We build dispensing equipment and sell it through dealers, who fit it into customers' assembly lines. They are asking for a benchtop three-axis glue dispensing robot with a feed cart, for customers who still glue plastic housings by hand.

1. We expect to sell 200 a year, at a middle price: sound, but not a showpiece.
2. Working travel is 500 x 500 x 100 mm, at 300 mm/s in plan and 200 mm/s vertically. The bead must repeat within 0.1 mm.
3. It carries 10 kg of work and a 5 kg tool.
4. The first job is two housing halves side by side. Each is 135 mm wide, 16 mm high at the rim and 537 mm long with its locating ear, and the middle of its glue groove stays within 495 mm of length. Later housings, up to 700 mm long, have the same groove at their rear end.
5. Silicone comes in 2,600 ml cartridges with their own plunger: 138 mm diameter, 254 mm high, 20.8 mm spout. Needles are Luer lock to ISO 80369-7. Cleaning the outlet must not lose the needle's height.
6. Sites have 220 to 240 V and air at 4 to 6 bar. Draw no more than 350 W. Our pendant uses a nine-pin RS-232 socket.
7. Robot and cart share one bench: 1,250 mm wide, 1,700 mm deep with everything that moves, and 900 mm high. Together they stay under 105 kg.
8. The tool must not drop on an emergency stop or a power failure. The cart must stand on a 10 degree slope. Dealers supply the guarding.
9. The base's flat top takes a leaning hand, 300 N. Accessories must fasten along its edges without drilling.
10. We mill, turn, cut and fold sheet, weld and assemble. Suppliers cast, mould, forge, extrude, coat, and make boards and motion parts.

# The design

**What moves, and how much bench it takes**

The first choice is what travels front to back. A moving bridge keeps the depth down, but it has to be driven square from both sides of a 700 mm base, and it drags the glue hose along a third axis. A moving table needs one drive on the centre line, and the bridge can be bolted down. It costs depth: at full travel the fixture reaches 211 mm behind the base. From nose to fixture that makes 1,499 mm, and the bench allows 1,700. I take the moving table, with X and Z on a fixed bridge.

The fixture is 355 x 915 mm. The nozzle covers its rear part, from 360 to 860 mm behind the front edge, and the middle of the groove runs from 365 to 858. The front 360 mm takes the front stops and supports long housings. Eight rows of holes, 42.5 mm apart, take front stops with 47 mm of slot movement, so no length falls between two rows. Phenolic laminate, 15 mm thick, is routed and tapped directly. Four screws release it from a table with M5 threads on a 25 mm grid, where dealers fit their own fixtures.

**One belt drive, used three times**

A ball screw of 10 mm lead would have to turn at 1,800 rpm for 300 mm/s, where a stepper has lost much of its torque. A belt on a 20-tooth, 3 mm pitch pulley moves 60 mm a turn and needs 300 rpm. It is less stiff and, like the screw, does not hold a load by itself, so Z gets a brake.

Each axis uses a NEMA 23 motor of 1.9 N m. Half of that on a 9.55 mm pulley radius gives 99 N.

- Y: about 11.8 kg of table and fixture plus 10 kg of work, at 3 m/s², needs 65 N, or about 70 N with friction.
- X: about 10.4 kg with the tool needs some 35 N.
- Z: about 6.4 kg needs 63 N at rest and 70 N at 1 m/s². Its 2 N m brake holds 209 N.

The belt is set to 90 N a strand. That pulls 180 N on the pulley, too much to leave to the motor's own bearings, so a milled cage holds a bearing on each side of the pulley and leads the pull into the axis bed. The belt's ends lie in a channel under the saddle, where a toothed wedge locks them.

X and Y run on two miniature 15 mm rails with four blocks, Z on one rail with two. A 5 kg tool, 130 mm ahead of the X rail seats, makes 6.4 N m, or 123 N across rails 52 mm apart. A block is rated at 4.61 kN. The first rail lies against a milled shoulder, and the second is set from it.

**A frame of straight lengths**

The long members have constant sections, so I extrude them in 6063-T6: sides, columns, beam, axis beds and covers. The sides alone use 2 x 200 x 1.2 m = 480 m a year of one section. A casting would need a large pattern and still have to be milled. Seats, shoulders and dowel holes are cut afterwards, the rail seats in one set-up per bed. Saddles, cross members and drive pieces are milled from 6061-T6. Decks and trays are laser-cut aluminium, the rear panel and the Z motor's hood folded steel.

Each side has a T-slot along its top for accessories. Each deck half is 1.9 mm sheet, held in a groove at its outer edge and screwed to the Y bed at its inner edge, with a folded bearer under the middle. It lifts off for service once the fixture and table are removed.

**Getting thick silicone to the needle**

Pushing a 134 mm plunger at 6 bar takes 14,100 mm² x 0.6 MPa = 8.5 kN. An air cylinder for that would need the same 134 mm bore, and a frame to take its force. I stand the cartridge in a closed tank and let regulated air push the plunger. A small 32 mm ram on the lid keeps the plunger square, and lifts its follower off a spent cartridge. It runs on the tank's air, so it is dead when the tank is vented.

The tank is seamless steel tube, 152.4 mm outside. A relief valve opens at 7 bar. At that pressure the lid, sealed at 141 mm, and the ram on it lift with about 11.4 kN, or 5.7 kN for each of two yokes. Their 10 mm cross pins see about 400 MPa in bending, so they are quenched and tempered 42CrMo4; mild steel would yield.

Silicone strings when a valve shuts by pushing glue outward. Here the pin opens downward by 2 mm and shuts upward, which draws a little glue back. A 20 mm piston at 4 bar gives 126 N to open, against 68 N of spring. Without air the spring shuts with 55 N, against 22 N from glue at 7 bar. The clamp grips the barrel under a shoulder and leaves the outlet cap free, so the seat can be cleaned in place while the barrel keeps its height.

**Stopping, leads and order of build**

The stop button cuts brake and glue valve at once. The motor relay is held for another 0.15 s, so the motors carry the head until the brake bites, in about 25 ms. A mains relay drops the brake if the mains fail.

X and Z leads climb inside the left column, and Z goes on through a cable chain. The hose and two air lines arch from the cart, with a slack loop behind the tank.

The frame is bolted up in a jig. Then come the Y module, control panel and rear panel, the floor with both electrical trays, the bridge, Z and the head. The base is wired from above before the decks close it. Table and fixture follow. The cart is built separately.

**Against the brief**

- Travel: met, 500 x 500 x 100 mm. Speeds: 300 and 200 rpm at the motors, to be tested under load.
- Payloads: met on drive force. The table overhangs its saddle by 320 mm in front. Alone, 180 x 9.5 mm in section, it would sag about 1.2 mm with 10 kg on that end, and more with its window. The fixture reaches 177 mm farther still, so heavy work belongs over the middle. That narrows the 10 kg, and the buyer has yet to agree; without a yes, the table must be stiffer.
- Repeat within 0.1 mm: to be tested. A pulse is 0.009 mm at 6,400 a turn, but the axes run open loop, and a 70 N load pulls the rotor back by about 0.07 mm. The belt's stretch adds to that and has to be worked out.
- Housings: met, with 2 mm of Y travel to spare at one end of the groove and 5 mm at the other.
- Cartridge: met if the tube is ordered to clear it, with 138 mm in a 139.7 mm bore, 254 in 257 of height and the 20.8 spout in 21.4. Needle: met, by a Luer cone and lock ring to ISO 80369-7. Pendant: met, by a DE-9 socket.
- Needle's height after cleaning: to be tested. The barrel stays put, and the outlet cap bottoms on the barrel's end, metal to metal. Tightened on the soft PTFE seat alone, with 0.5 mm to go, it could leave the needle higher. The seat has 14 - 10 = 4 mm of room and is cut 4.1 mm thick, so the cap squeezes it by 0.1 mm, or by 0.04 to 0.16 with each of the three lengths held to 0.02. The model shows it squeezed. Tightening can't take up the seat's creep, so the test must look for leaks too.
- Power: met. Motors, board, valve and brake take at most 9.65 A x 24 V = 232 W, or about 270 W from the mains with the supply's losses.
- Mains and air: 230 V parts suit 220 to 240 V, and 4 bar opens the glue valve, with 126 N against 68 N. Enough glue at 4 bar for 300 mm/s isn't shown; viscosity, hose and needle must be reckoned first.
- Bench: met, at about 1,095 mm wide with the castors swung out, 1,499 deep and 818 high.
- Mass: a tally of the pieces comes to about 92 kg, under 105; the first unit will be weighed.
- Tool held on a stop or power failure: to be tested.
- Cart on a slope: estimated to tip at 15 degrees; to be tested.
- Leaning hand: met on the decks and on the Y cover between them. The deck sheet spans 111 mm; a strip 100 mm wide, about a hand, sees 6 x 300 x 111 / (4 x 100 x 1.9²) = 138 MPa and yields at 160. Its bearer spans 525 mm and sees about 32 MPa. The cover spans 742 mm. A section 16 mm deep would bend about 8 mm under 300 N, with 2.5 mm of room over the saddle. At 21 mm deep it has 10,280 mm⁴ and bends 300 x 742³ / (48 x 69,000 x 10,280) = 3.6 mm, with 5.5 mm of room. The table runs 8 mm above it.
- Accessories: met, by the T-slots. They need drop-in nuts, as the front and rear panels close the slots' ends.
- Price: not costed.

Three more weak spots remain. The covers shed drips but are not sealed. The tank lid has a gauge and a vent cock but no interlock. The tank's air line needs a shut-off cock, and a guard must block both yoke pins until that is shut, the vent cock open and the pressure gone; the guard has to be worked out, and the shut-off cock's place with it. The PTFE valve seat will creep, and is a wearing part.

The model that follows has neither that shut-off cock nor the guard. This holds up its release, because the lid could injure someone.

design.py (build123d, millimetres) builds the pieces and their assembly, and ends with product, the parts list, where each made piece names the folder of its shop programs. Its other words: bodies: what moves as one, the first standing still; joins: how the copies of a body hold; joints: a tree, each at 0 in the pose drawn; after: joints that move first; holds_by: the pair that keeps a setting, or hand, or load; stops: copies that meet at the end of a range; couples: gears, screws, belts and cables; followers: pushed along until they touch; springs: their two ends; cables: drawn only; order: each copy with the way it comes from, and how far; show: about six seconds of the product at work; slings: cloth or cord fast to two bodies; carries: the load of its use; yearly: how many are made in a year; spec: the ratings, loads, sizes and flows of such a product; drives: what moves each axis; tools: tool points with their payload. Part 1 of 6:

FILE: design.py
"""Benchtop three-axis glue dispensing robot, 500 x 500 x 100, with its 2,600 ml feed cart."""
import math
from collections import defaultdict
from contextlib import contextmanager
from functools import cache
from types import SimpleNamespace

from build123d import *


# ---- Threads, screws and stock
PITCH = {3: 0.5, 4: 0.7, 5: 0.8, 6: 1, 8: 1.25}  # ISO 261 coarse
CLEAR = {3: 3.4, 4: 4.5, 5: 5.5, 6: 6.6, 8: 9}  # ISO 273 medium
COUNTERBORE = {3: 6.5, 4: 8, 5: 9.5, 6: 11, 8: 14}
CAP_HEAD = {3: 5.5, 4: 7, 5: 8.5, 6: 10, 8: 13}  # ISO 4762
KEY = {2.5: 2, 3: 2.5, 4: 3, 5: 4, 6: 5, 8: 6}
G18, G14, G38, G12 = (9.73, 0.907), (13.16, 1.337), (16.66, 1.337), (20.96, 1.814)  # ISO 228 pipe threads: diameter, pitch
CLINCH = {3: (4.2, 6.3, 1.5), 4: (5.4, 7.9, 2)}  # self-clinching nuts: hole, body, height
RIVET_HOLE, RIVET_SPOT = 6, 7  # for an M4 blind rivet nut, and to sink its head
GAUGE_18, GAUGE_16, GAUGE_14, GAUGE_11 = 1.21, 1.52, 1.9, 3.04  # stock sheet
DIE_R = 0.5  # corner radius of the extrusions
LEAD_IN = 0.5  # chamfer at the mouth of a bore
SEAT_STOCK = 0.5  # milled off the rail seats
DOWEL_D, DOWEL_L, DOWEL_IN, COLUMN_DOWEL_D = 4, 10, 6, 6  # ISO 2338 m6; DOWEL_IN: how deep it is pressed
DOWEL_PRESS, DOWEL_SLIP, DOWEL_SLOT = 0.02, 0.03, 1  # dowel holes are masked for anodising

# ---- Base
BASE_W, BASE_L, DECK_Z = 700, 1200, 135
FOOT_H, FOOT_X = 20, 295
BASE_Z = FOOT_H + GAUGE_16  # the frame stands on the floor sheet
SIDE_W, SIDE_WALL = 24, 3
SIDE_IN = BASE_W / 2 - SIDE_W
SIDE_WEBS, WEB_H = (42, 92), 13  # the webs that take the bolts
SLOT_AT, SLOT_W, SLOT_ROOM = 12, 6, (10, 5)  # T-slot along each side
GROOVE_Z, GROOVE_H, GROOVE_DEEP = 131.1, 2.4, 4  # it takes the deck's outer edge
DECK_FROM, DECK_L, DECK_PLAY, DECK_STUD_X = 56, 1174.6, 0.2, 100
DECK_SCREW_X, DECK_SCREW_PITCH, DECK_SCREW_COUNT = 60, 220, 6  # along the inner edge
BEARER_X, BEARER_W, BEARER_FOOT, BEARER_ENDS = 195, 40, 15, (3, 1172)  # a top-hat section under each deck
CROSS_Y, CROSS_T = (80, 600, 1125), 12.7
CROSS_WINDOWS, WINDOW_Z = ((-200, 150), (0, 190), (200, 150)), (40, 86)  # middle and length
FLOOR_SCREWS_X, FLOOR_SCREWS_Y = (-220, -110, 110, 220), (25, 255, 490, 720, 950, 1175)
NOSE_TOP, NOSE_Y, FASCIA_Y, LIP_Z = -18, -88, -78, 75
NOSE_SLOPE, NOSE_WALL = 30, 2.5
NOSE_Z = DECK_Z - (NOSE_TOP - NOSE_Y) * math.tan(math.radians(NOSE_SLOPE))
NOSE_PORTS = ((-6.5, 128.5), (-81.5, 81.5), (-71.5, 27.5))  # screw ports, y and z
NOSE_RIB, NOSE_EARTH_AT = (-68, -58, 32), (-114.5, 27.5)  # the rib (from, to, top) takes an earth screw
EARTH_BAR_X, EARTH_BAR, EARTH_BAR_HOLES, EARTH_WAYS, EARTH_PITCH = -118, (76, 8, 9), 32, 8, 7  # on the rear cross member
MAINS_CLIP_X, MAINS_CLIP_D = -255, 8  # on each cross member
END_PLATE_LAP, END_PLATE_SCREW_Y = 22, 14
BUTTON_X, STOP_X, BUTTON_DOWN = (164, 210, 256), 302, 42  # the last is measured down the slope
ROCKER_AT, DSUB_AT, DSUB_HOLES = (-274, 44), (277, 42), 25  # DE-9 socket
REAR_FLANGE = 25
INLET_AT, EARTH_STUD_AT, VALVE_SOCKET_AT, FAN_AT, FAN_HOLES = (-230, 66), (-275, 66), (-150, 66), (200, 66), 50

# ---- Drive kit of all three axes. In an axis's own frame x runs along the travel and z stands on the rail seat.
RAIL_W, RAIL_H, RAIL_PITCH, RAIL_SINK = 15, 10, 40, 4.5  # miniature 15 profile rail
BLOCK_H, BLOCK_L, BLOCK_W, BLOCK_HOLES = 16, 42, 32, (20, 25)
RAIL_SHOULDER, BLOCK_SHOULDER = 2, 1.5  # the first rail lies against a shoulder of the bed, and its blocks against one of the saddle
OVERRUN, BUFFER_GAP = 4, 3  # from the end of the travel to the end of the rail, and to the buffer
SEAT_T, CHANNEL, CHANNEL_WALL = 7, 16, 3  # CHANNEL: half the width of the belt's channel
BED_FLOOR, BED_BACK, LIP_H = -24, -30, 13
SADDLE_T = 8
SADDLE_TOP = BLOCK_H + SADDLE_T
MOTOR_HOLES, MOTOR_PILOT = 47.14, 38.2  # NEMA 23; 0.1 clear of the motor's spigot
BELT_PITCH, BELT_W, BELT_BACK, BELT_LAND, BELT_TOOTH = 3, 15, 0.8, 0.38, 1.15  # HTD 3M
PULLEY_TEETH, PULLEY_FLANGE, PULLEY_RIM, PULLEY_FACE, PULLEY_HUB = 20, 23, 1.2, 16.6, (16, 7.5)
PULLEY_R = PULLEY_TEETH * BELT_PITCH / (2 * math.pi)
TURNS = 360 / (PULLEY_TEETH * BELT_PITCH)  # degrees of the motor for each mm
PULLEY_Z = BED_BACK + 5
IDLER_Z, IDLER_L, IDLER_BORE = PULLEY_Z + PULLEY_HUB[1], PULLEY_FACE + 2 * PULLEY_RIM, 9
BELT_Z = IDLER_Z + IDLER_L / 2
BEARING_ID, BEARING_OD, BEARING_W, IDLER_NOSE = 5, 11, 5, 1.5  # the idler's bearings; their inner rings stand proud of its flanges
CAGE_FLANGE, CAGE_SIDE, CAGE_SPIGOT, CAGE_D, CAGE_W, CAGE_KEY_HOLE = 3, 56.4, 38.15, 36, 23, 7
CAGE_WINDOW, CAGE_WINDOW_Z, CAGE_WINDOW_R = 26, (PULLEY_Z - 0.5, IDLER_Z + IDLER_L + 0.8), 2.8
CAGE_BEARINGS = {"Motor end bearing": (8, 16, 5), "Far end bearing": (8, 19, 6)}  # 688 and 698; both go in from the far end
CAGE_LIPS, CAGE_LIP_T, CAGE_RECESS = (14, 17), 0.7, 1.7  # the lip under each; the depth for the motor's spigot
MOTOR_FACE = BED_BACK - CAGE_FLANGE
CAGE_BEARINGS_Z = (MOTOR_FACE + CAGE_RECESS + CAGE_LIP_T, CAGE_WINDOW_Z[1] + CAGE_LIP_T)
CAGE_TOP = CAGE_BEARINGS_Z[1] + CAGE_BEARINGS["Far end bearing"][2]
FORK_W, FORK_NOSE, FORK_THROAT, FORK_TAIL, FORK_CHEEK = 14, 7, -14, -27, 5
FORK_EARS, FORK_LOCK_X, FORK_TAKE_UP, FORK_PLAY = 11, -20.5, 4, 0.2
ANCHOR_X, ANCHOR_SIZE, ANCHOR_HOLES = -37, (10, 30, 20), 10
CLAMP_AT, CLAMP_L, CLAMP_SCREWS, CLAMP_DRAW, CLAMP_DRAW_SINK = 20, 44, 14, 6, 6.5
SHOE_Y, SHOE_Z, SHOE_FLOOR = (-7, 15), (-21, 0), BELT_Z - BELT_W / 2  # the clamp plate is a channel that the belt's ends are laid in
WEDGE_ANGLE, WEDGE_FOOT, WEDGE_GAP = 10, -1.5, 1  # the gap lets the screws draw the wedge tight
CLAMP_TEETH = [(k - 6.5) * BELT_PITCH for k in range(14)]
CLAMP_FACE, CLAMP_SCREW_Y = PULLEY_R - BELT_LAND, 2.5
CLAMP_DRAW_SCREWS = [(x, CLAMP_SCREW_Y) for x in (-CLAMP_DRAW, CLAMP_DRAW)]
IDLER_ROOM = 15  # from the clamp at the end of its overrun to the idler's axis
BUFFER, Y_BUFFER = (8, 8), (12, 10)  # diameter and length; the larger one stops the table with its payload
BUFFER_Z, STOP_BLOCK, STOP_BLOCK_SCREWS = BLOCK_H + SADDLE_T / 2, (14, 18, 23), 5.5
SENSOR_WAY = 9
SENSOR_OFF, SENSOR_HOLES = 8, ((-9.5, -3.6), (-9.5, 3.6))  # the light beam lies beyond the rail's end
FLAG_L, FLAG_LOW, FLAG_HOLES = 14, 7, (9, 16)


def linear_axis(name, origin, along, up, at, low, high, saddle, rails, belt, teeth, home, sensor, buffers, riser, on, moves, buffer=BUFFER, inset=0):
    """One belt axis. at: the saddle's middle; rails, belt, sensor, buffers: their places across; home: the end with the sensor; riser: from, to, top;
    inset: from the saddle's ends to its guide blocks."""
    a = SimpleNamespace(**locals())
    a.frame = Plane(origin, x_dir=along, z_dir=up).location
    a.ends = (at + low - OVERRUN - saddle / 2, at + high + OVERRUN + saddle / 2)
    a.rail_l, a.rail_mid = a.ends[1] - a.ends[0], sum(a.ends) / 2
    count = int((a.rail_l - 12) // RAIL_PITCH) + 1
    a.rail_holes = [(k - (count - 1) / 2) * RAIL_PITCH for k in range(count)]
    a.blocks = [(side * ((saddle - BLOCK_L) / 2 - inset), y) for y in rails for side in (-1, 1)]
    a.idler = at + low - OVERRUN + CLAMP_AT - CLAMP_L / 2 - IDLER_ROOM
    a.side = math.copysign(1, rails[0] - belt)
    a.rail_datum, a.block_datum = rails[0] - a.side * RAIL_W / 2, rails[0] + a.side * BLOCK_W / 2
    a.motor = a.idler + (teeth - PULLEY_TEETH) * BELT_PITCH / 2
    a.sensor_x = a.ends[home > 0] + home * SENSOR_OFF
    a.stops = [(end + side * (BUFFER_GAP - OVERRUN + buffer[1] + STOP_BLOCK[0] / 2), y) for end, side, y in zip(a.ends, (-1, 1), buffers)]
    return a


# ---- Y axis, table and fixture
Y_SEAT_Z, Y_W, Y_WALL, Y_LIP = 132, 110, (49, 52), 3
Y_BLOCK_INSET = 8  # the rear blocks stay clear of the pulley cage when the buffer is squeezed
Y = linear_axis("Y", (0, 0, Y_SEAT_Z), (0, 1, 0), (0, 0, 1), 585, -12, 488, 160, (-31, 31), 0, 428, -1, -40.5, (31, 31), (58, 75, 46.2), "frame", "table", Y_BUFFER, Y_BLOCK_INSET)
Y_FOOT, Y_FOOT_SCREWS, Y_FOOT_DOWEL, Y_LEDGE = 74, 69, 58, (64, 4)  # the deck lies on the ledge
Y_COVER_Z, Y_COVER_T, Y_COVER_PORT = 36, 2, (51, 35.5)
Y_SKIRT, Y_SKIRT_Z = 2.5, 17  # the cover's sides
Y_LEG_Z, Y_LEG_PLAY, Y_GROOVE, Y_COVER_GAP = 6, 0.3, 51, 5.5  # the saddle dips under them; a leaning hand bends the cover by 3.6
Y_PLATE_SCREWS = (41, 8)
POST_SIZE, POST_SCREWS = (10, 92), 26
POSTS_Y = (GAUGE_11 + POST_SIZE[0] / 2, 230, 450, BASE_L - GAUGE_11 - POST_SIZE[0] / 2)
TABLE_W, TABLE_T, TABLE_ENDS, TABLE_WINDOW = 180, 9.53, (-400, 300), (90, -365, -240)  # from the saddle's middle
TABLE_GRID, TABLE_COUNT, TABLE_GRID_AT = 25, (6, 21), 37.5  # the grid lies under the whole of the nozzle's 500
TABLE_SCREWS = [(x, y) for x in (-67, 67) for y in (-50, 0, 50)]
TABLE_DOWELS = [(x, 25) for x in (-67, 67)]
TABLE_HOLDS = [(side * TABLE_GRID * (TABLE_COUNT[0] - 1) / 2, y) for y in (-387.5, -12.5) for side in (-1, 1)]  # for the fixture
TABLE_Z = Y_SEAT_Z + Y.riser[2]
FIXTURE_SIZE, FIXTURE_FRONT, FIXTURE_R = (355, 915, 15), 8, 8
FIXTURE_Z = TABLE_Z + TABLE_T
FIXTURE_TOP = FIXTURE_Z + FIXTURE_SIZE[2]
FIXTURE_SCREWS = [(x, Y.at - FIXTURE_FRONT + y) for x, y in TABLE_HOLDS]
STOP_MID, STOP_SLOTS, STOP_H = 98, 27, 18
STOP_ROWS = [24 + 42.5 * k for k in range(8)]  # from the fixture's front edge, as all that follow
WORK_Y, WORK_L, WORK_IN, WORK_OUT, WORK_BOW, WORK_H, WORK_END = 354, 515, 11, 133, 146, 16, 6.5
WORK_PLAY = 0.2  # from a housing to the strip, and from its ear to the front stop
WORK_PINHOLES = {"left": [(78, y) for y in (85, 255, 425)], "right": [(54, 92), (98, 255), (54, 433)]}
FRONT_STOP, STOP_SLOT_L, WASHER_SLOT = (95, 78), 58, 11
REAR_STOP, REAR_STOP_SCREWS = (170, 25), 60
STRIP_SIZE, STRIP_FROM, STRIP_SCREWS = (2 * (WORK_IN - WORK_PLAY), 660, 4), 207, (15, 275, 565)

# ---- Bridge
COLUMN_W, COLUMN_Y, BRIDGE_TOP = 30, (960, 1120), 555
COLUMN_IN, COLUMN_OUT, COLUMN_END, COLUMN_WEBS = 5, 2.5, 5, (1012, 1080)  # walls and webs
COLUMN_BOLTS_Y, COLUMN_DOWEL_Y, COLUMN_WAY = (985, 1098), 1046, 22
BEAM_H, BEAM_WALL, X_SEAT_Y = 94, 4, 986
BEAM_Z, BEAM_BACK = BRIDGE_TOP - BEAM_H / 2, X_SEAT_Y - COLUMN_Y[1]
BEAM_PORTS = [(y, z) for y in (-35, 35) for z in ((BED_FLOOR - SEAT_T) / 2, -118)]
BEAM_DOWELS, TENSION_KEY_HOLE = [(y, -5.5) for y in (-41, 41)], 6.6
X = linear_axis("X", (0, X_SEAT_Y, BEAM_Z), (1, 0, 0), (0, -1, 0), -274, 0, 500, 90, (-26, 26), 0, 410, -1, -35.5, (31, 31), (45, 56, 34), "frame", "carriage")
X_COVER, X_COVER_SCREWS = (76, 3), (375, 20)
HATCH_FROM, HATCH_TO, HATCH_H, HATCH_RIM, HATCH_SCREWS = -44, 31, 62, 13, 24  # from the motor's axis
HOLDER_AT, HOLDER_SIZE, HOLDER_EAR = (975, 342), (42, 90, 79), 30
HOLDER_SCREWS = [(y, HOLDER_SIZE[2] + HOLDER_EAR / 2) for y in (22, 68)]
CHAIN_Y, CHAIN_W, CHAIN_H, CHAIN_PITCH, CHAIN_START = 1090, 36, 21, 34, -268
CHAIN_HEADINGS = [0] * 10 + [22, 78, 118, 170, 175, 176, 177, 177, 177, 178, 178, 179, 180]
CHAIN_FOOT, CHAIN_WAY = (-22, 5), (-322, 1084)  # the fixed end's screws, and the harness's hole in the beam

# ---- Z axis and head
Z_W, Z_WALL, Z_ENDS, Z_CAP_T = 85, 3, (406, 670), 6
Z = linear_axis("Z", (X.at, X_SEAT_Y - X.riser[2] + BED_BACK, 0), (0, 0, 1), (0, -1, 0), 554, -75, 25, 90, (22,), -12, 140, 1, 13, (22, 30), (39, 50, 31), "carriage", "head")
Z_MOUNT_Y, X_RISER_MID = (-35, 11, 35), sum(X.riser[:2]) / 2
Z_COVER, Z_COVER_Z, Z_COVER_SCREWS = (73, 2), 26, 18
Z_CAP_SCREWS = [(side * y, z) for side in (-1, 1) for y, z in ((24, (BED_FLOOR + BED_BACK) / 2), (34, -SEAT_T / 2))]
HOOD_FRONT, HOOD_BACK, HOOD_H, HOOD_SCREWS = BED_BACK - 1.2, -149, 76, (-45, -128)
BRAKE_D, BRAKE_L = 56, 37
BRACKET_W, BRACKET_SCREWS = 36, (-122, -138)
TOOL_PLATE, TOOL_PLATE_TOP = (100, 263, 7.94), 32  # the top is measured from the saddle's middle, as all that follow
TOOL_SCREWS_Y, TOOL_SCREWS_Z, TOOL_SPARE_Z = 44.5, (25, 0, -25), (-50, -75)
TOOL_DOWELS, TOOL_DOWEL_DEEP = [(y, 12.5) for y in (-TOOL_SCREWS_Y, TOOL_SCREWS_Y)], 4.5
TOOL_WINDOW, TOOL_WINDOW_Z = (47, 128, 6), -54
TOOL_COLUMNS, TOOL_ROWS = (-35, -20, -7.5, 7.5, 20, 35), [-220 + 20 * k for k in range(5)]
TOOL_FACE_Y = Z.origin[1] - Z.riser[2] - TOOL_PLATE[2]

# ---- Valve
VALVE_X, VALVE_AHEAD, VALVE_TIP_Z, VALVE_STROKE = X.at + TOOL_COLUMNS[1], 27, 287, 2
VALVE_CLAMP, VALVE_CAP_T, VALVE_CLAMP_GAP, VALVE_CLAMP_SCREWS = (42, 38), 17, 1, (16, 10)
VALVE_CLAMP_Z = Z.at + (TOOL_ROWS[0] + TOOL_ROWS[1]) / 2
BARREL_D, BARREL_Z, BARREL_THREAD, GLUE_BORE, INLET_Z = 22, (38, 170), 18, 9, 91
GRIP_D, GRIP_Z = 20, (46, VALVE_CLAMP_Z + VALVE_CLAMP[1] / 2 - VALVE_TIP_Z)  # the clamp grips the barrel here; the shoulder above sets the nozzle's height
INLET_BOSS, INLET_BOSS_H, INLET_THREAD_L = 19, 18, 11  # Rc 1/4, ISO 7-1; a spanner holds the barrel by the boss's flats
OUTLET_THREAD, OUTLET_THREAD_L, OUTLET_HEX, OUTLET_HEX_H = 16, 8.5, 17.46, 5
NECK_D, NECK_Z, TIP_THREAD, LUER = 13, 20, 8, (4, 4.45, 7.5)  # ISO 80369-7 male cone
LUER_RING, LUER_RING_Z, LUER_RING_PRESS = (8, 10.5), (2.1, 12), 0.03  # ISO 80369-7 lock ring: its thread and outside
TIP_SEAL, TIP_TOP = (10.5, 1.15), 31  # the recess for the O-ring over the tip adapter's shoulder
TIP_BORES, TIP_STEP = (2.5, 4), 14
CHAMBER_D, CHAMBER_Z, SEAT_Z, SEAT_H, SEAT_BORE = 12, 38, 48, 4, 6.4
SEAT_FREE = 4.1  # the seat is cut this thick; the outlet cap bottoms on the barrel's end and squeezes it to SEAT_H, as drawn
PIN_D, PIN_Z, PIN_THREAD_L = 4, (49.2, 188), 4.5
CUP_Z, CUP_D, CUP_H, CUP_COUNT, CUP_POCKET = 137, 10, 5, 3, (7.2, 2.4)
GLAND_THREAD, HEX_BAR, SMALL_HEX_BAR = 12, 12.7, 7.94
SPANNER_HOLES, SPANNER_PIN = (-6, 6), 3.2
AIR_W, AIR_TOP, AIR_BORE, AIR_FLOOR, AIR_THREAD, STEM_D = 32, 233, 20, 202.5, 22, 10
LANTERN_W, LANTERN_Z, AIR_PORTS = 22, (176, 197), (207.5, 222)
PISTON_Z, PISTON_RING_Z, STEM_RING_Z, CAP_RING_Z = (213.5, 219), 216.2, 200.7, 231.9
SPRING_D, SPRING_WIRE, SPRING_COILS, SPRING_FREE, SPRING_L = 19, 1.6, 2, 20, PISTON_Z[0] - AIR_FLOOR  # 6.2 N/mm: 55 N shut, 68 N open

# ---- Electrics
TRAY_SIZE, TRAY_X, TRAY_Y, TRAY_LIFT = (242, 370), 197, 815, 8  # one each side of the Y module; each lifts out where its deck was
TRAY_Z = FOOT_H + TRAY_LIFT
TRAY_TOP = TRAY_Z + GAUGE_11
TRAY_SCREWS = [(side * TRAY_X + x, y) for side in (-1, 1) for x in (-111, 111) for y in (-175, 175)]  # from between the trays, as all that follow
SUPPLY_AT, FILTER_AT, RELAY_AT, MAINS_RELAY_AT, EARTH_AT = (-242, -50), (-242, 135), (-125, 120), (-125, 78), (-300, 120)
DRIVERS_AT, DRIVER_HOLES, FILTER_HOLES, RELAY_HOLES = ((-128, -40), (118, 95), (118, -40)), 56, 32, 30
BOARD_AT, BOARD_SIZE, BOARD_R, BOARD_LIFT = (240, -20), (110, 170, 2), 3, 10
BOARD_PLUGS = {"power": (-27, 74), "valve": (-4, 77), "brake": (8, 77), "fan": (20, 77), "relay": (32, 77), "Z step": (-48, 5), "X step": (-48, -15), "Y step": (-48, -35),
               "Z home": (48, 40), "X home": (48, 25), "Y home": (48, 10), "start": (-34, -78), "reset": (-23, -78), "glue": (-12, -78), "stop": (3, -78), "pendant": (24, -78), "mains": (38, -78)}
BOARD_HOLES = [(x * (BOARD_SIZE[0] / 2 - 5), y * (BOARD_SIZE[1] / 2 - 5)) for x in (-1, 1) for y in (-1, 1)]

# ---- Feed cart; heights from the platform's top
CART_X, CART_Y, CART_W, CART_LIP, CASTOR_H = -537, (393, 988), 234, 15, 62
CART_Z = CASTOR_H + GAUGE_11
CASTORS = [(x, y) for x in (-85, 85) for y in (425, 945)]
TUBE_W, TUBE_WALL, HANDLE_W, HANDLE_H, HANDLE_Y = 22.225, 1.6, 226, 552, 975
HANDLE_HOLES, BRACE_RUN, BRACE_ANGLE = (-92, -68, 68, 92), 112, 35
KICK_SIZE, KICK_SCREWS = (176, 25.4, 50.8), 60
CABINET, CABINET_Y = (192, 154, 285), 396
DOOR_OPENING, DOOR_Z, DOOR_GAP, DOOR_PIVOT, HINGES_Z = (152, 241), 145.5, 1.5, (70, 5.5), (48, 246)
KNOCK_OUT_AT, KNOCK_OUT_D, KNOCK_OUT_SLIT = (95, 84), 28, 1.2  # in the right side, for a conduit
LOCK_AT, LOCK_SIZE, LOCK_UP = (-31, 143.5), (21, 79), 22
TOP_PLATE, TOP_OPENING = (160, 146), (134, 120)
TOP_SCREWS = [(x, CABINET[1] / 2 + y) for x in (-74, 0, 74) for y in (-67, 67)]
CABINET_SCREWS = [(x, y) for x in (-35, 35) for y in (35, 85)]
HAND_VALVE_AT = (52, 72)
SOLENOID_AT, AIR_FILTER_AT, MANIFOLD_AT, GROMMETS_AT = (-5, 195), (-35, 65), (20, 112), ((-60, 258), (20, 258), (55, 50))  # on the back wall
LEAD_CLIP_AT = (70, 125)
TANK_Y, TANK_D, TANK_WALL, TANK_H, TANK_FLOOR, TANK_OUTLET = 775, 152.4, 6.35, 331, (51, 9), (21, 25)
TANK_BORE = TANK_D - 2 * TANK_WALL
LID_BORE, LID_LEAD_IN, SPOUT_D, SPOUT_SEAL = 141, 2, 20.8, (25.6, 4)  # the last is the recess for the O-ring round the cartridge's spout
FLOOR_BOSS, SPOUT_ROOM, OUTLET_IN = (40, 10), (21.4, 5), 11  # a tight R 1/2 enters 11 and stays 3.5 below the spout
NIPPLE_Y, CONNECTOR_Y = (14, 94), 84  # the hose's nut stands outside the tank's skirt
TANK_FOOT, TANK_BOLT = (30, 102, 4.76), 90  # width, reach, thickness
LID_D, LID_T, LID_SPIGOT, LID_FLAT = 168, 28, 14, 79
LID_TOP = TANK_H + LID_T
YOKE_SIZE, YOKE_GAP, YOKE_LOW, YOKE_SCREWS, YOKE_PIN = (54, 16, 66), (26, 30), 291, (11, 346), (10, 301)
REGULATOR_AT, RELIEF_AT, VENT_AT, REGULATOR_Z = (36, -44), (55, 2), (42, 38), 77
RAM_D, RAM_L, RAM_NOSE, RAM_STUD, RAM_ROD, RAM_PORTS = 40, 371, 24, 22, 12, (13, 359)
STRAP_W, STRAP_X, STRAP_FOOT, STRAP_SCREW, STRAP_TIE_Z = 36, -26, -50, -42, 142
CARTRIDGE_D, CARTRIDGE_BORE, CARTRIDGE_H, CARTRIDGE_BASE = 138, 134, 254, 3
PLUNGER_Z, PLUNGER_H, PLUNGER_WALL = 242.5, 22, 3  # it comes in the cartridge and is thrown away with it
FOLLOWER_Z, FOLLOWER_D, FOLLOWER_H, FOLLOWER_HUB, ROD_THREAD_L = 246, 124, 12, (30, 24), 16
PLUNGER_END = sum(TANK_FLOOR) + CARTRIDGE_BASE - PLUNGER_Z
RAM_RANGE = (PLUNGER_END + PLUNGER_Z + PLUNGER_WALL - FOLLOWER_Z, 45)


# ======== Features
UP, DOWN, RIGHT, LEFT, BACK, FRONT = (0, 0, 1), (0, 0, -1), (1, 0, 0), (-1, 0, 0), (0, 1, 0), (0, -1, 0)
ON, UNDER = (Align.CENTER, Align.CENTER, Align.MIN), (Align.CENTER, Align.CENTER, Align.MAX)
CUT = Mode.SUBTRACT


def facing(point, out):
    return Plane(point, z_dir=out).location


def block(x0, x1, y0, y1, z0, z1, mode=Mode.ADD):
    with Locations(((x0 + x1) / 2, (y0 + y1) / 2, (z0 + z1) / 2)):
        Box(abs(x1 - x0), abs(y1 - y0), abs(z1 - z0), mode=mode)


def panel(x0, x1, y0, y1, mode=Mode.ADD, r=0):
    with Locations(((x0 + x1) / 2, (y0 + y1) / 2)):
        if r:
            RectangleRounded(abs(x1 - x0), abs(y1 - y0), r, mode=mode)
        else:
            Rectangle(abs(x1 - x0), abs(y1 - y0), mode=mode)


def discs(points, d, mode=Mode.ADD):
    with Locations(*points):
        Circle(d / 2, mode=mode)


def boss(points, out, d, height):
    with Locations(*[facing(p, out) for p in points]):
        Cylinder(d / 2, height, align=ON)


def hexagon(point, out, flats, height, mode=Mode.ADD):
    extrude(Face(Wire.make_polygon([Vector(flats / math.sqrt(3), 0).rotate(Axis.Z, 60 * k) for k in range(6)])).moved(facing(point, out)), amount=height, mode=mode)


def drilled(points, out, d, depth):
    """Holes into the face whose outward normal is out."""
    with Locations(*[facing(p, out) for p in points]):
        Cylinder(d / 2, depth, align=UNDER, mode=CUT)


def tapped(points, out, d, depth):
    """Blind threads, with the tap drill two pitches deeper."""
    drilled(points, out, d, depth)
    drilled(points, out, round(d - PITCH[d] + 0.01, 1), depth + 2 * PITCH[d])


def counterbored(points, out, d, depth, sink):
    drilled(points, out, CLEAR[d], depth)
    drilled(points, out, COUNTERBORE[d], sink)


def countersunk(points, out, d, depth):
    """For ISO 10642 heads."""
    drilled(points, out, CLEAR[d], depth)
    with Locations(*[facing(p, out) for p in points]):
        Cone(d / 2, 1.12 * d, 0.62 * d, align=UNDER, mode=CUT)


def lead_in(points, out, d):
    with Locations(*[facing(p, out) for p in points]):
        Cone(d / 2 - LEAD_IN, d / 2 + LEAD_IN, 2 * LEAD_IN, align=UNDER, mode=CUT)


def reamed(points, out, d, depth):
    """With a lead-in, and the drill a little deeper."""
    drilled(points, out, d, depth)
    drilled(points, out, round(d - 0.2, 1), depth + 2)
    lead_in(points, out, d)


def dowel_holes(points, out):
    reamed(points, out, DOWEL_D - DOWEL_PRESS, DOWEL_IN)


def dowel_seats(points, out, depth, d=DOWEL_D, blind=False):
    """For two dowels: a slip hole, and a slot that points at it and takes up the error of pitch."""
    hole, slot = map(Vector, points)
    (reamed if blind else drilled)([hole], out, d + DOWEL_SLIP, depth)
    lead_in([hole], out, d + DOWEL_SLIP)
    with BuildSketch(Plane(slot, x_dir=hole - slot, z_dir=out)) as outline:
        SlotCenterToCenter(DOWEL_SLOT, d + DOWEL_SLIP)
    extrude(outline.sketch, amount=-depth, mode=CUT)


def bent(path, t, r):
    """The section of a sheet of thickness t that lies to the left of path, its bends of inside radius r."""
    path = [Vector(p) for p in path]
    ways = [(b - a).normalized() for a, b in zip(path, path[1:])]
    normals = [Vector(-w.Y, w.X) for w in ways]
    other = [p + (m + n) * (t / (1 + m.dot(n))) for p, m, n in zip(path, normals[:1] + normals, normals + normals[-1:])]
    with BuildSketch() as section:
        Polygon(*path, *other[::-1], align=None)
        for p, q, a, b in zip(path[1:], other[1:], ways, ways[1:]):
            outside, inside = (p, q) if a.cross(b).Z > 0 else (q, p)
            fillet(section.vertices().sort_by_distance(outside)[0], r + t)
            fillet(section.vertices().sort_by_distance(inside)[0], r)
    return section.sketch


def half_section(*points):
    """The outline (diameter, height) of a round piece, to revolve about z."""
    with BuildSketch(Plane.XZ) as section:
        Polygon(*[(d / 2, z) for d, z in points], align=None)
    return section.sketch


def corners(sketch):
    """The vertices at which two straight edges meet."""
    lines = sketch.edges().filter_by(GeomType.LINE)
    return [v for v in sketch.vertices() if sum((Vector(v) - Vector(end)).length < 1e-6 for e in lines for end in e.vertices()) == 2]


def spread(x, y):
    return [(a * x, b * y) for a in (-1, 1) for b in (-1, 1)]


# ======== Base
COLUMN_BOLTS = [(y, z) for y in COLUMN_BOLTS_Y for z in SIDE_WEBS]
CABLE_Z = sum(SIDE_WEBS) / 2
CROSS_TOP = Y_SEAT_Z + BED_BACK
BEARER_SCREWS_X = [side * (BEARER_W + BEARER_FOOT) / 2 for side in (-1, 1)]
EARTH_BAR_SCREWS_X = [EARTH_BAR_X + side * EARTH_BAR_HOLES for side in (-1, 1)]
MAINS_CLIP_SCREW_X = MAINS_CLIP_X - MAINS_CLIP_D / 2 - 8
SLOPE_OUT = (0, -math.sin(math.radians(NOSE_SLOPE)), math.cos(math.radians(NOSE_SLOPE)))


def on_slope(x):
    return x, NOSE_TOP - BUTTON_DOWN * SLOPE_OUT[2], DECK_Z + BUTTON_DOWN * SLOPE_OUT[1]


def side_section():
    with BuildSketch() as section:
        panel(0, SIDE_W, BASE_Z, DECK_Z)
        slot_floor = DECK_Z - 2.5 - SLOT_ROOM[1]
        levels = [BASE_Z + 6, *[z + side * WEB_H / 2 for z in SIDE_WEBS for side in (-1, 1)], slot_floor - SIDE_WALL]
        for low, high in zip(levels[::2], levels[1::2]):
            panel(SIDE_WALL, SIDE_W - SIDE_WALL, low, high, CUT, 2)
        panel(SLOT_AT - SLOT_W / 2, SLOT_AT + SLOT_W / 2, slot_floor, DECK_Z, CUT)
        panel(SLOT_AT - SLOT_ROOM[0] / 2, SLOT_AT + SLOT_ROOM[0] / 2, slot_floor, slot_floor + SLOT_ROOM[1], CUT)
        panel(0, GROOVE_DEEP, GROOVE_Z, GROOVE_Z + GROOVE_H, CUT)
        fillet(corners(section.sketch), DIE_R)
    return section.sketch


@cache
def make_right_side():
    with BuildPart() as side:
        extrude(Plane.XZ * side_section(), amount=-BASE_L)
        counterbored([(SIDE_W, y, z) for y in CROSS_Y for z in SIDE_WEBS], RIGHT, 6, SIDE_W, 7)
        drilled([(SIDE_W, y, z) for y, z in COLUMN_BOLTS], RIGHT, 8, SIDE_W)
        drilled([(SIDE_W, COLUMN_DOWEL_Y, z) for z in SIDE_WEBS], RIGHT, COLUMN_DOWEL_D - DOWEL_PRESS, SIDE_W)  # the dowels are pressed in
        lead_in([(SIDE_W, COLUMN_DOWEL_Y, z) for z in SIDE_WEBS], RIGHT, COLUMN_DOWEL_D - DOWEL_PRESS)
        tapped([(SIDE_W, END_PLATE_SCREW_Y, z) for z in SIDE_WEBS], RIGHT, 4, 9)
        tapped([(SIDE_W / 2, BASE_L, z) for z in SIDE_WEBS], BACK, 4, 10)
        drilled([(SIDE_W / 2, y, BASE_Z) for y in FLOOR_SCREWS_Y], DOWN, 4, 7)
    return side.part


@cache
def make_left_side():
    with BuildPart() as side:
        add(make_right_side().mirror(Plane.YZ))
        drilled([(0, COLUMN_DOWEL_Y, CABLE_Z)], RIGHT, COLUMN_WAY, SIDE_WALL)
        drilled([(-SIDE_W, COLUMN_DOWEL_Y, CABLE_Z)], LEFT, COLUMN_WAY + 4, SIDE_WALL)  # round the flange of the column's bush
    return side.part


@cache
def make_cross_member():
    with BuildPart() as member:
        with BuildSketch(Plane.XZ):
            panel(-SIDE_IN, SIDE_IN, BASE_Z, CROSS_TOP)
            for x, length in CROSS_WINDOWS:
                panel(x - length / 2, x + length / 2, *WINDOW_Z, CUT, 12)
        extrude(amount=CROSS_T / 2, both=True)
        for side in (-1, 1):
            tapped([(side * SIDE_IN, 0, z) for z in SIDE_WEBS], (side, 0, 0), 6, 15)
        tapped([(x, 0, CROSS_TOP) for x in (-Y_FOOT_SCREWS, Y_FOOT_SCREWS)], UP, 5, 12)
        tapped([(x, 0, BASE_Z) for x in FLOOR_SCREWS_X], DOWN, 4, 9)
        tapped([(x, 0, BASE_Z) for x in (-FOOT_X, FOOT_X)], DOWN, 8, 21)
        bearers = [side * BEARER_X + x for side in (-1, 1) for x in BEARER_SCREWS_X]
        tapped([(x, 0, CROSS_TOP) for x in (*bearers, *EARTH_BAR_SCREWS_X, MAINS_CLIP_SCREW_X)], UP, 4, 9)
        dowel_holes([(Y_FOOT_DOWEL, 0, CROSS_TOP)], UP)
    return member.part


NOSE_OUTLINE = [(0, DECK_Z), (NOSE_TOP, DECK_Z), (NOSE_Y, NOSE_Z), (NOSE_Y, LIP_Z), (FASCIA_Y, LIP_Z), (FASCIA_Y, BASE_Z)]


def nose_section():
    with BuildSketch() as section:
        add(bent([(0, DECK_Z - 10), *NOSE_OUTLINE, (FASCIA_Y + 20, BASE_Z)], NOSE_WALL, DIE_R))
        with Locations(*NOSE_PORTS):
            RectangleRounded(9, 9, DIE_R)
        panel(*NOSE_RIB[:2], BASE_Z, NOSE_RIB[2], r=DIE_R)
        discs(NOSE_PORTS, 3.3, CUT)
    return section.sketch


@cache
def make_front_profile():
    with BuildPart() as nose:
        extrude(Plane.YZ * nose_section(), amount=BASE_W / 2, both=True)
        for side in (-1, 1):
            drilled([(side * BASE_W / 2, y, z) for y, z in NOSE_PORTS], (side, 0, 0), 4, 11)
        drilled([on_slope(x) for x in BUTTON_X], SLOPE_OUT, 19.2, 2 * NOSE_WALL)
        drilled([on_slope(STOP_X)], SLOPE_OUT, 16.2, 2 * NOSE_WALL)
        with BuildSketch(Plane.XZ.offset(-FASCIA_Y)):
            with Locations(ROCKER_AT):
                Rectangle(28.7, 22)
                with GridLocations(27.7, 21, 2, 2):  # relieved corners
                    Circle(1.25)
            with Locations(DSUB_AT):
                RectangleRounded(19.4, 11, 2)
        extrude(amount=-NOSE_WALL, mode=CUT)
        drilled([(DSUB_AT[0] + x, FASCIA_Y, DSUB_AT[1]) for x in (-DSUB_HOLES / 2, DSUB_HOLES / 2)], FRONT, 3.2, NOSE_WALL)
        tapped([(NOSE_EARTH_AT[0], NOSE_RIB[1], NOSE_EARTH_AT[1])], BACK, 4, 6)
    return nose.part


END_PLATE_SCREWS = [*NOSE_PORTS, *[(END_PLATE_SCREW_Y, z) for z in SIDE_WEBS]]


@cache
def make_end_plate():
    with BuildPart() as plate:
        with BuildSketch(Plane.YZ) as outline:
            Polygon((END_PLATE_LAP, DECK_Z), *NOSE_OUTLINE[1:], (END_PLATE_LAP, BASE_Z), align=None)
            fillet(outline.vertices(), 3)
            discs(END_PLATE_SCREWS, CLEAR[4], CUT)
        extrude(amount=GAUGE_11)
    return plate.part


DECK_TO, DECK_Y = SIDE_IN + GROOVE_DEEP - 2 * DECK_PLAY, DECK_PLAY + DECK_L / 2
DECK_SLIDE = DECK_TO - SIDE_IN + DECK_PLAY  # pushed inward by this, it is out of its groove and lifts off
DECK_SCREWS_Y = [(k - (DECK_SCREW_COUNT - 1) / 2) * DECK_SCREW_PITCH for k in range(DECK_SCREW_COUNT)]


@cache
def make_deck():
    with BuildPart() as deck:
        with BuildSketch():
            panel(DECK_FROM, DECK_TO, -DECK_L / 2, DECK_L / 2)
            for side in (-1, 1):  # round the Y end plate
                panel(DECK_FROM, Y_W / 2 + DECK_SLIDE + DECK_PLAY, side * (DECK_L / 2 - GAUGE_11), side * DECK_L / 2, CUT)
            discs([(DECK_SCREW_X, y) for y in DECK_SCREWS_Y], CLEAR[3], CUT)
            discs([(DECK_STUD_X, 0)], 4, CUT)  # a flush earth stud is pressed in
        extrude(amount=GAUGE_14)
    return deck.part


@cache
def make_deck_bearer():
    t, half, (front, rear) = GAUGE_18, BEARER_W / 2, BEARER_ENDS
    web, toe, top = half - t, half + BEARER_FOOT, GROOVE_Z - t
    with BuildPart() as bearer:
        extrude(Plane.XZ.offset(-front) * bent([(-toe, CROSS_TOP), (-web, CROSS_TOP), (-web, top), (web, top), (web, CROSS_TOP), (toe, CROSS_TOP)], t, t), amount=front - rear)
        drilled([(x, y, CROSS_TOP) for x in BEARER_SCREWS_X for y in CROSS_Y], DOWN, CLEAR[4], t)
    return bearer.part


FLOOR_SCREWS = [(x, y) for x in FLOOR_SCREWS_X for y in CROSS_Y] + [(side * (SIDE_IN + SIDE_W / 2), y) for side in (-1, 1) for y in FLOOR_SCREWS_Y]
FEET = [(x, y) for x in (-FOOT_X, FOOT_X) for y in CROSS_Y[::2]]


@cache
def make_floor():
    with BuildPart() as floor:
        with BuildSketch():
            panel(-BASE_W / 2 + 1, BASE_W / 2 - 1, FASCIA_Y + 4, BASE_L, r=3)
            discs(FLOOR_SCREWS, CLEAR[4], CUT)
            discs(FEET, CLEAR[8], CUT)
            discs([(x, TRAY_Y + y) for x, y in TRAY_SCREWS], 7.1, CUT)
            with Locations((0, CROSS_Y[1] - 80)):  # air inlet
                with GridLocations(14, 0, 24, 1):
                    SlotOverall(60, 4, rotation=90, mode=CUT)
        extrude(amount=GAUGE_16)
    return floor.part


REAR_SCREWS = [(side * (SIDE_IN + SIDE_W / 2), z) for side in (-1, 1) for z in SIDE_WEBS]
FAN_SCREWS = [(FAN_AT[0] + x, FAN_AT[1] + z) for x, z in spread(FAN_HOLES / 2, FAN_HOLES / 2)]


@cache
def make_rear_panel():
    t = GAUGE_16
    with BuildPart() as rear:
        extrude(Plane.YZ * bent([(-REAR_FLANGE, DECK_Z + 1.3), (0, DECK_Z + 1.3), (0, BASE_Z)], t, t), amount=BASE_W / 2, both=True)
        block(-Y_W / 2 - 1, Y_W / 2 + 1, -REAR_FLANGE, t, DECK_Z - 4, DECK_Z + 4, CUT)
        with BuildSketch(Plane.XZ):
            discs([*REAR_SCREWS, EARTH_STUD_AT], CLEAR[4])
            discs(FAN_SCREWS, CLEAR[5])
            discs([VALVE_SOCKET_AT], 12.2)
            with Locations(INLET_AT):
                RectangleRounded(27.5, 32, 1)  # IEC 60320 C14; its rim stays unpainted, for the snaps
            for k in range(-3, 4):
                with Locations((FAN_AT[0] + 7 * k, FAN_AT[1])):
                    SlotOverall(54 - 2.5 * k * k, 4, rotation=90)
        extrude(amount=-t, mode=CUT)
    return rear.part


# ======== Drive kit
def bed_core(a, left, right, pads):
    """What the three beds share: the floor, the belt's channel, the seats for the rails and the first rail's shoulder."""
    with BuildSketch() as section:
        panel(left, right, BED_BACK, BED_FLOOR)
        for side, edge in ((-1, left), (1, right)):
            panel(a.belt + side * CHANNEL, a.belt + side * (CHANNEL + CHANNEL_WALL), BED_FLOOR, -SEAT_T)
            panel(a.belt + side * CHANNEL, edge, -SEAT_T, -1)
        for low, high in pads:
            panel(low, high, -1, SEAT_STOCK)
        panel(a.belt + a.side * CHANNEL, a.rail_datum + a.side * SEAT_STOCK, -1, RAIL_SHOULDER)
    return section.sketch


def motor_screws(a):
    return [(a.motor + x, a.belt + y) for x, y in spread(MOTOR_HOLES / 2, MOTOR_HOLES / 2)]


def rail_screws(a):
    return [(a.rail_mid + x, y) for y in a.rails for x in a.rail_holes]


def fork_screws(a):
    return [(a.idler + FORK_LOCK_X, a.belt + y) for y in (-FORK_EARS, FORK_EARS)]


def anchor_screws(a):
    return [(a.idler + ANCHOR_X, a.belt + y) for y in (-ANCHOR_HOLES, ANCHOR_HOLES)]


def stop_screws(a):
    return [(x, y + side * STOP_BLOCK_SCREWS) for x, y in a.stops for side in (-1, 1)]


def sensor_screws(a):
    return [(a.sensor_x - a.home * x, a.sensor + y) for x, y in SENSOR_HOLES]


def at_height(points, z):
    return [(x, y, z) for x, y in points]


def rail_seats(a, pads):
    """The pads, less the shoulder."""
    return [(a.rail_datum if inner == a.belt + a.side * CHANNEL else inner, outer) for inner, outer in pads]


def bed_machining(a, start, end, pads):
    for inner, outer in rail_seats(a, pads):
        block(start, end, inner, outer, 0, RAIL_SHOULDER, CUT)
    for rim, rail_end in zip((start, end), a.ends):  # the shoulder is as long as the rail
        block(rim, rail_end, a.belt, a.rail_datum, 0, RAIL_SHOULDER, CUT)
    floor = BED_FLOOR - BED_BACK
    drilled(at_height(rail_screws(a), 0), UP, 3, SEAT_T)
    tapped(at_height(sensor_screws(a), 0), UP, 3, SEAT_T)
    tapped(at_height(stop_screws(a), 0), UP, 3, SEAT_T + 1)
    drilled(at_height(fork_screws(a) + anchor_screws(a), BED_FLOOR), UP, 4, floor)
    drilled(at_height(motor_screws(a), BED_BACK), DOWN, 4, floor + 1)
    drilled([(a.motor, a.belt, BED_BACK)], DOWN, MOTOR_PILOT, RAIL_SHOULDER - BED_BACK)


def block_screws(a):
    return [(u + x, v + y) for u, v in a.blocks for x, y in spread(BLOCK_HOLES[0] / 2, BLOCK_HOLES[1] / 2)]


def clamp_screws(a):
    return [(CLAMP_AT + x, a.belt + CLAMP_SCREW_Y) for x in (-CLAMP_SCREWS, CLAMP_SCREWS)]


def flag_screws(a):
    return [(a.home * a.saddle / 2, a.sensor - a.home * y, BLOCK_H + SADDLE_T / 2) for y in FLAG_HOLES]


BLOCK_SINK, CLAMP_SINK = 3.2, 4.2


def saddle_body(a):
    """A plate that passes under the axis's cover, with a riser on each side of it."""
    inner, outer, top = a.riser
    block(-a.saddle / 2, a.saddle / 2, -outer, outer, BLOCK_H, top)
    block(-a.saddle / 2, a.saddle / 2, a.block_datum, a.side * outer, BLOCK_H - BLOCK_SHOULDER, BLOCK_H)
    block(-a.saddle / 2, a.saddle / 2, -inner, inner, SADDLE_TOP, top, CUT)
    counterbored(at_height(block_screws(a), SADDLE_TOP), UP, 3, SADDLE_T, BLOCK_SINK)
    counterbored(at_height(clamp_screws(a), SADDLE_TOP), UP, 4, SADDLE_T, CLAMP_SINK)
    tapped(flag_screws(a), (a.home, 0, 0), 3, 5.6)


def cage_outline():
    with BuildSketch() as outline:
        Circle(CAGE_D / 2)
        Rectangle(CAGE_W, CAGE_D, mode=Mode.INTERSECT)
    return outline.sketch


CAGE_SEATS = [d - 0.01 for _, d, _ in CAGE_BEARINGS.values()]  # the bearings are pressed in


@cache
def make_pulley_cage():
    """It holds a bearing on each side of the pulley, and leads the belt's pull into the bed."""
    low, high = CAGE_WINDOW_Z
    with BuildPart() as cage:
        with BuildSketch(Plane.XY.offset(MOTOR_FACE)):
            RectangleRounded(CAGE_SIDE, CAGE_SIDE, 4)
            discs(spread(MOTOR_HOLES / 2, MOTOR_HOLES / 2), CLEAR[4], CUT)
        extrude(amount=CAGE_FLANGE)
        boss([(0, 0, BED_BACK)], UP, CAGE_SPIGOT, low - 1 - BED_BACK)
        extrude(Plane.XY.offset(BED_BACK) * cage_outline(), amount=CAGE_TOP - BED_BACK)
        with BuildSketch(Plane.YZ):
            panel(-CAGE_WINDOW / 2, CAGE_WINDOW / 2, low, high, r=CAGE_WINDOW_R)
        extrude(amount=CAGE_W / 2, both=True, mode=CUT)
        drilled([(0, CAGE_D / 2, PULLEY_Z + PULLEY_HUB[1] / 2 + 1)], BACK, CAGE_KEY_HOLE, CAGE_D / 2)  # for the pulley's second set screw
        drilled([(0, 0, MOTOR_FACE)], DOWN, MOTOR_PILOT, CAGE_RECESS)
        for d, lip, z, mouth in zip(CAGE_SEATS, CAGE_LIPS, CAGE_BEARINGS_Z, (low, CAGE_TOP)):
            drilled([(0, 0, mouth)], UP, d, mouth - z)
            drilled([(0, 0, z)], UP, lip, CAGE_LIP_T)
            lead_in([(0, 0, mouth)], UP, d)
    return cage.part


FORK_TOP = IDLER_Z + IDLER_L + IDLER_NOSE + FORK_PLAY + FORK_CHEEK

@cache
def make_idler_fork():
    with BuildPart() as fork:
        with BuildSketch(Plane.XY.offset(BED_FLOOR)) as outline:
            panel(FORK_TAIL, FORK_NOSE, -CHANNEL + 0.5, CHANNEL - 0.5, r=2)
            with Locations(*[(FORK_LOCK_X, y) for y in (-FORK_EARS, FORK_EARS)]):
                SlotCenterToCenter(FORK_TAKE_UP, CLEAR[4], mode=CUT)
        extrude(amount=FORK_CHEEK)
        block(FORK_TAIL, FORK_NOSE, -FORK_W / 2, FORK_W / 2, BED_FLOOR, FORK_TOP)
        block(FORK_THROAT, FORK_NOSE, -FORK_W / 2, FORK_W / 2, BED_FLOOR + FORK_CHEEK, FORK_TOP - FORK_CHEEK, CUT)
        chamfer(fork.edges().filter_by(Axis.Y).group_by(Axis.X)[-1].filter_by_position(Axis.Z, BED_FLOOR + FORK_CHEEK + 1, FORK_TOP - 1), 2 * LEAD_IN)
        drilled([(0, 0, FORK_TOP)], UP, BEARING_ID - 0.02, FORK_TOP - BED_FLOOR)  # the pin is pressed down to the press's table
        lead_in([(0, 0, FORK_TOP)], UP, BEARING_ID - 0.02)
        drilled([(FORK_TAIL, 0, BELT_Z)], LEFT, 4, FORK_THROAT - FORK_TAIL)
    return fork.part


@cache
def make_tension_anchor():
    with BuildPart() as anchor:
        with Locations((0, 0, BED_FLOOR)):
            Box(*ANCHOR_SIZE, align=ON)
        drilled([(0, y, BED_FLOOR) for y in (-ANCHOR_HOLES, ANCHOR_HOLES)], DOWN, CLEAR[4], ANCHOR_SIZE[2])
        drilled([(-ANCHOR_SIZE[0] / 2, 0, BELT_Z)], LEFT, CLEAR[4], ANCHOR_SIZE[0])
    return anchor.part


@cache
def make_stop_block():
    with BuildPart() as stop:
        Box(*STOP_BLOCK, align=ON)
        drilled([(0, y, 0) for y in (-STOP_BLOCK_SCREWS, STOP_BLOCK_SCREWS)], DOWN, CLEAR[3], STOP_BLOCK[2])
        tapped([(STOP_BLOCK[0] / 2, 0, BUFFER_Z)], RIGHT, 3, 7)
    return stop.part


def ramp(z):
    """Where the wedge's back lies across the belt's channel at a height."""
    return WEDGE_FOOT - (z - SHOE_FLOOR) * math.tan(math.radians(WEDGE_ANGLE))


GROOVE_W, GROOVE_TOP = 2, BELT_Z + BELT_W / 2 + 1.5


@cache
def make_belt_clamp():
    """A toothed wedge. Two screws draw it down into the clamp plate, where it presses the belt's ends against the wall."""
    low, top = SHOE_FLOOR + WEDGE_GAP, SHOE_Z[1]
    with BuildPart() as clamp:
        with BuildSketch(Plane.YZ):
            Polygon((ramp(low), low), (CLAMP_FACE, low), (CLAMP_FACE, BLOCK_H), (ramp(top), BLOCK_H), (ramp(top), top), align=None)
        extrude(amount=CLAMP_L / 2, both=True)
        with BuildSketch(Plane.XZ.offset(-CLAMP_FACE)):
            with Locations(*[(x, low) for x in CLAMP_TEETH]):
                SlotOverall(2 * (GROOVE_TOP - low), GROOVE_W, rotation=90)
        extrude(amount=BELT_TOOTH + 0.05, mode=CUT)
        counterbored(at_height(CLAMP_DRAW_SCREWS, BLOCK_H), UP, 3, BLOCK_H - low, CLAMP_DRAW_SINK)
        tapped([(x, CLAMP_SCREW_Y, BLOCK_H) for x in (-CLAMP_SCREWS, CLAMP_SCREWS)], UP, 4, 10)
    return clamp.part


SHOE_WALL = PULLEY_R + BELT_BACK


@cache
def make_clamp_plate():
    low, top = SHOE_Z
    with BuildPart() as plate:
        with BuildSketch(Plane.YZ):
            panel(*SHOE_Y, low, top)
            Polygon((WEDGE_FOOT, SHOE_FLOOR), (SHOE_WALL, SHOE_FLOOR), (SHOE_WALL, top), (ramp(top), top), align=None, mode=CUT)
        extrude(amount=CLAMP_L / 2, both=True)
        drilled(at_height(CLAMP_DRAW_SCREWS, SHOE_FLOOR), UP, 3, SHOE_FLOOR - low)
    return plate.part


@cache
def make_home_flag():
    t = GAUGE_18
    with BuildPart() as flag:
        extrude(Plane.XY.offset(BLOCK_H) * bent([(-FLAG_L, -t / 2), (0, -t / 2), (0, FLAG_HOLES[1] + 4)], t, t), amount=SADDLE_T)
        block(-FLAG_L, -6, -t / 2, t / 2, FLAG_LOW, BLOCK_H)
        drilled([(0, y, BLOCK_H + SADDLE_T / 2) for y in FLAG_HOLES], RIGHT, CLEAR[3], t)
    return flag.part


# ======== Y axis, table and fixture
Y_PADS = [(side * CHANNEL, side * (Y_WALL[0] - 1.5)) for side in (-1, 1)]
Y_BED_SCREWS = [(x, y) for x in CROSS_Y for y in (-Y_FOOT_SCREWS, Y_FOOT_SCREWS)]
POST_HOLES = [(x, y) for x in POSTS_Y for y in (-POST_SCREWS, POST_SCREWS)]
Y_BED_DOWELS = [(x, -Y_FOOT_DOWEL) for x in CROSS_Y[::-2]]
Y_LEDGE_Z = GROOVE_Z - Y_SEAT_Z
Y_LEDGE_SCREWS = [(DECK_Y + x, side * DECK_SCREW_X) for side in (-1, 1) for x in DECK_SCREWS_Y]
Y_SENSOR_WAY = (Y.sensor_x - 14, -8)


def y_bed_section():
    with BuildSketch() as section:
        add(bed_core(Y, -Y_WALL[1], Y_WALL[1], Y_PADS))
        for side in (-1, 1):
            panel(side * Y_WALL[0], side * Y_WALL[1], BED_FLOOR, Y_LIP)
            panel(side * Y_WALL[1], side * Y_FOOT, BED_BACK, BED_FLOOR)
            panel(side * Y_WALL[1], side * Y_LEDGE[0], Y_LEDGE_Z - Y_LEDGE[1], Y_LEDGE_Z)
        fillet(section.vertices(), DIE_R - 0.01)
    return section.sketch


@cache
def make_y_bed():
    with BuildPart() as bed:
        extrude(Plane.YZ.offset(GAUGE_11) * y_bed_section(), amount=BASE_L - 2 * GAUGE_11)
        bed_machining(Y, 0, BASE_L, Y_PADS)
        lead_in([(Y.motor, Y.belt, BED_BACK)], DOWN, MOTOR_PILOT)
        drilled(at_height(POST_HOLES, 0), UP, 4, SEAT_T + 1)
        drilled(at_height(Y_BED_SCREWS, BED_FLOOR), UP, CLEAR[5], BED_FLOOR - BED_BACK)
        dowel_seats(at_height(Y_BED_DOWELS, BED_BACK), DOWN, BED_FLOOR - BED_BACK)
        drilled(at_height(Y_LEDGE_SCREWS, Y_LEDGE_Z), UP, 3, Y_LEDGE[1])
        drilled([(*Y_SENSOR_WAY, BED_FLOOR)], UP, SENSOR_WAY, BED_FLOOR - BED_BACK)
    return bed.part


Y_LEGS = (Y.block_datum, Y_LEG_PLAY - Y.block_datum)


@cache
def make_y_saddle():
    half, (inner, outer, top) = Y.saddle / 2, Y.riser
    with BuildPart() as saddle:
        saddle_body(Y)
        for side, leg in zip((-1, 1), Y_LEGS):
            block(-half, half, leg, side * outer, Y_LEG_Z, BLOCK_H)
            block(-half, half, side * Y_GROOVE, side * inner, Y_SKIRT_Z - Y_COVER_GAP, top, CUT)
        tapped([(y, x, top) for x, y in TABLE_SCREWS], UP, 5, 13)
        dowel_holes([(y, x, top) for x, y in TABLE_DOWELS], UP)
    return saddle.part


POST_SINK, POST_NOTCH = 22, 4


@cache
def make_cover_post():
    with BuildPart() as post:
        Box(*POST_SIZE, Y_COVER_Z, align=ON)
        block(-POST_SIZE[0], POST_SIZE[0], -CHANNEL, CHANNEL, 0, POST_NOTCH, CUT)  # over the belt
        counterbored([(0, y, Y_COVER_Z) for y in (-POST_SCREWS, POST_SCREWS)], UP, 4, Y_COVER_Z, POST_SINK)
        drilled([(POST_SIZE[0] / 2, side * Y_PLATE_SCREWS[0], Y_PLATE_SCREWS[1]) for side in (-1, 1)], RIGHT, 3, POST_SIZE[0])
    return post.part


def y_cover_section():
    with BuildSketch() as section:
        panel(-Y_W / 2, Y_W / 2, Y_COVER_Z, Y_COVER_Z + Y_COVER_T)
        for side in (-1, 1):
            panel(side * (Y_COVER_PORT[0] - 3), side * Y_W / 2, Y_COVER_Z - 3, Y_COVER_Z)
            panel(side * (Y_W / 2 - Y_SKIRT), side * Y_W / 2, Y_SKIRT_Z, Y_COVER_Z)
        fillet(section.vertices(), DIE_R)
    return section.sketch


@cache
def make_y_cover():
    with BuildPart() as cover:
        extrude(Plane.YZ.offset(GAUGE_11) * y_cover_section(), amount=BASE_L - 2 * GAUGE_11)
        for x, out in ((GAUGE_11, LEFT), (BASE_L - GAUGE_11, RIGHT)):
            tapped([(x, side * Y_COVER_PORT[0], Y_COVER_PORT[1]) for side in (-1, 1)], out, 3, 8)
    return cover.part


Y_END_SCREWS = [(side * y, z) for y, z in (Y_COVER_PORT, Y_PLATE_SCREWS) for side in (-1, 1)]


@cache
def make_y_end_plate():
    with BuildPart() as plate:
        with BuildSketch(Plane.YZ):
            panel(-Y_W / 2, Y_W / 2, GROOVE_Z + GROOVE_H + 0.4 - Y_SEAT_Z, Y_COVER_Z + Y_COVER_T + 1, r=1)
            panel(-Y_WALL[1], Y_WALL[1], -SEAT_T, LIP_H, r=1)  # this part lies between the decks
            discs(Y_END_SCREWS, CLEAR[3], CUT)
        extrude(amount=GAUGE_11)
    return plate.part


TABLE_SINK = 5.2


@cache
def make_table():
    w, front, rear = TABLE_WINDOW
    with BuildPart() as table:
        with BuildSketch():
            panel(-TABLE_W / 2, TABLE_W / 2, *TABLE_ENDS, r=6)
            panel(-w / 2, w / 2, front, rear, CUT, 12)
            with Locations((0, TABLE_GRID_AT)):
                with GridLocations(TABLE_GRID, TABLE_GRID, *TABLE_COUNT):
                    Circle(5 / 2, mode=CUT)  # M5
            discs(TABLE_HOLDS[:2], 5, CUT)
        extrude(amount=TABLE_T)
        counterbored(at_height(TABLE_SCREWS, TABLE_T), UP, 5, TABLE_T, TABLE_SINK)
        dowel_seats(at_height(TABLE_DOWELS, 0), DOWN, TABLE_T)
    return table.part


STOP_COLUMNS = [side * STOP_MID + x for side in (-1, 1) for x in (-STOP_SLOTS, STOP_SLOTS)]
REAR_STOP_Y = WORK_Y + WORK_L + REAR_STOP[1] / 2
REAR_STOP_X = [side * (REAR_STOP[0] / 2 + 0.5) for side in (-1, 1)]
FIXTURE_SINK, STOP_SINK = 7, 8


@cache
def make_fixture_plate():
    w, length, t = FIXTURE_SIZE
    with BuildPart() as plate:
        with BuildSketch():
            panel(-w / 2, w / 2, 0, length, r=FIXTURE_R)
            discs([(x, y) for x in STOP_COLUMNS for y in STOP_ROWS], 5, CUT)
            discs([(x + d, REAR_STOP_Y) for x in REAR_STOP_X for d in (-REAR_STOP_SCREWS, REAR_STOP_SCREWS)], 5, CUT)
            discs([(0, STRIP_FROM + y) for y in STRIP_SCREWS], 4, CUT)
            with Locations(*FIXTURE_SCREWS):
                SlotCenterToCenter(16, CLEAR[5], rotation=90, mode=CUT)
        extrude(amount=t)
        with BuildSketch(Plane.XY.offset(t)):
            with Locations(*FIXTURE_SCREWS):
                SlotCenterToCenter(16, WASHER_SLOT, rotation=90)
        extrude(amount=-FIXTURE_SINK, mode=CUT)
    return plate.part


@cache
def make_front_stop():
    with BuildPart() as stop:
        Box(*FRONT_STOP, STOP_H, align=ON)
        for width, depth in ((CLEAR[5], STOP_H), (WASHER_SLOT, STOP_SINK)):
            with BuildSketch(Plane.XY.offset(STOP_H)):
                with GridLocations(2 * STOP_SLOTS, 0, 2, 1):
                    SlotCenterToCenter(STOP_SLOT_L - WASHER_SLOT, width, rotation=90)
            extrude(amount=-depth, mode=CUT)
    return stop.part
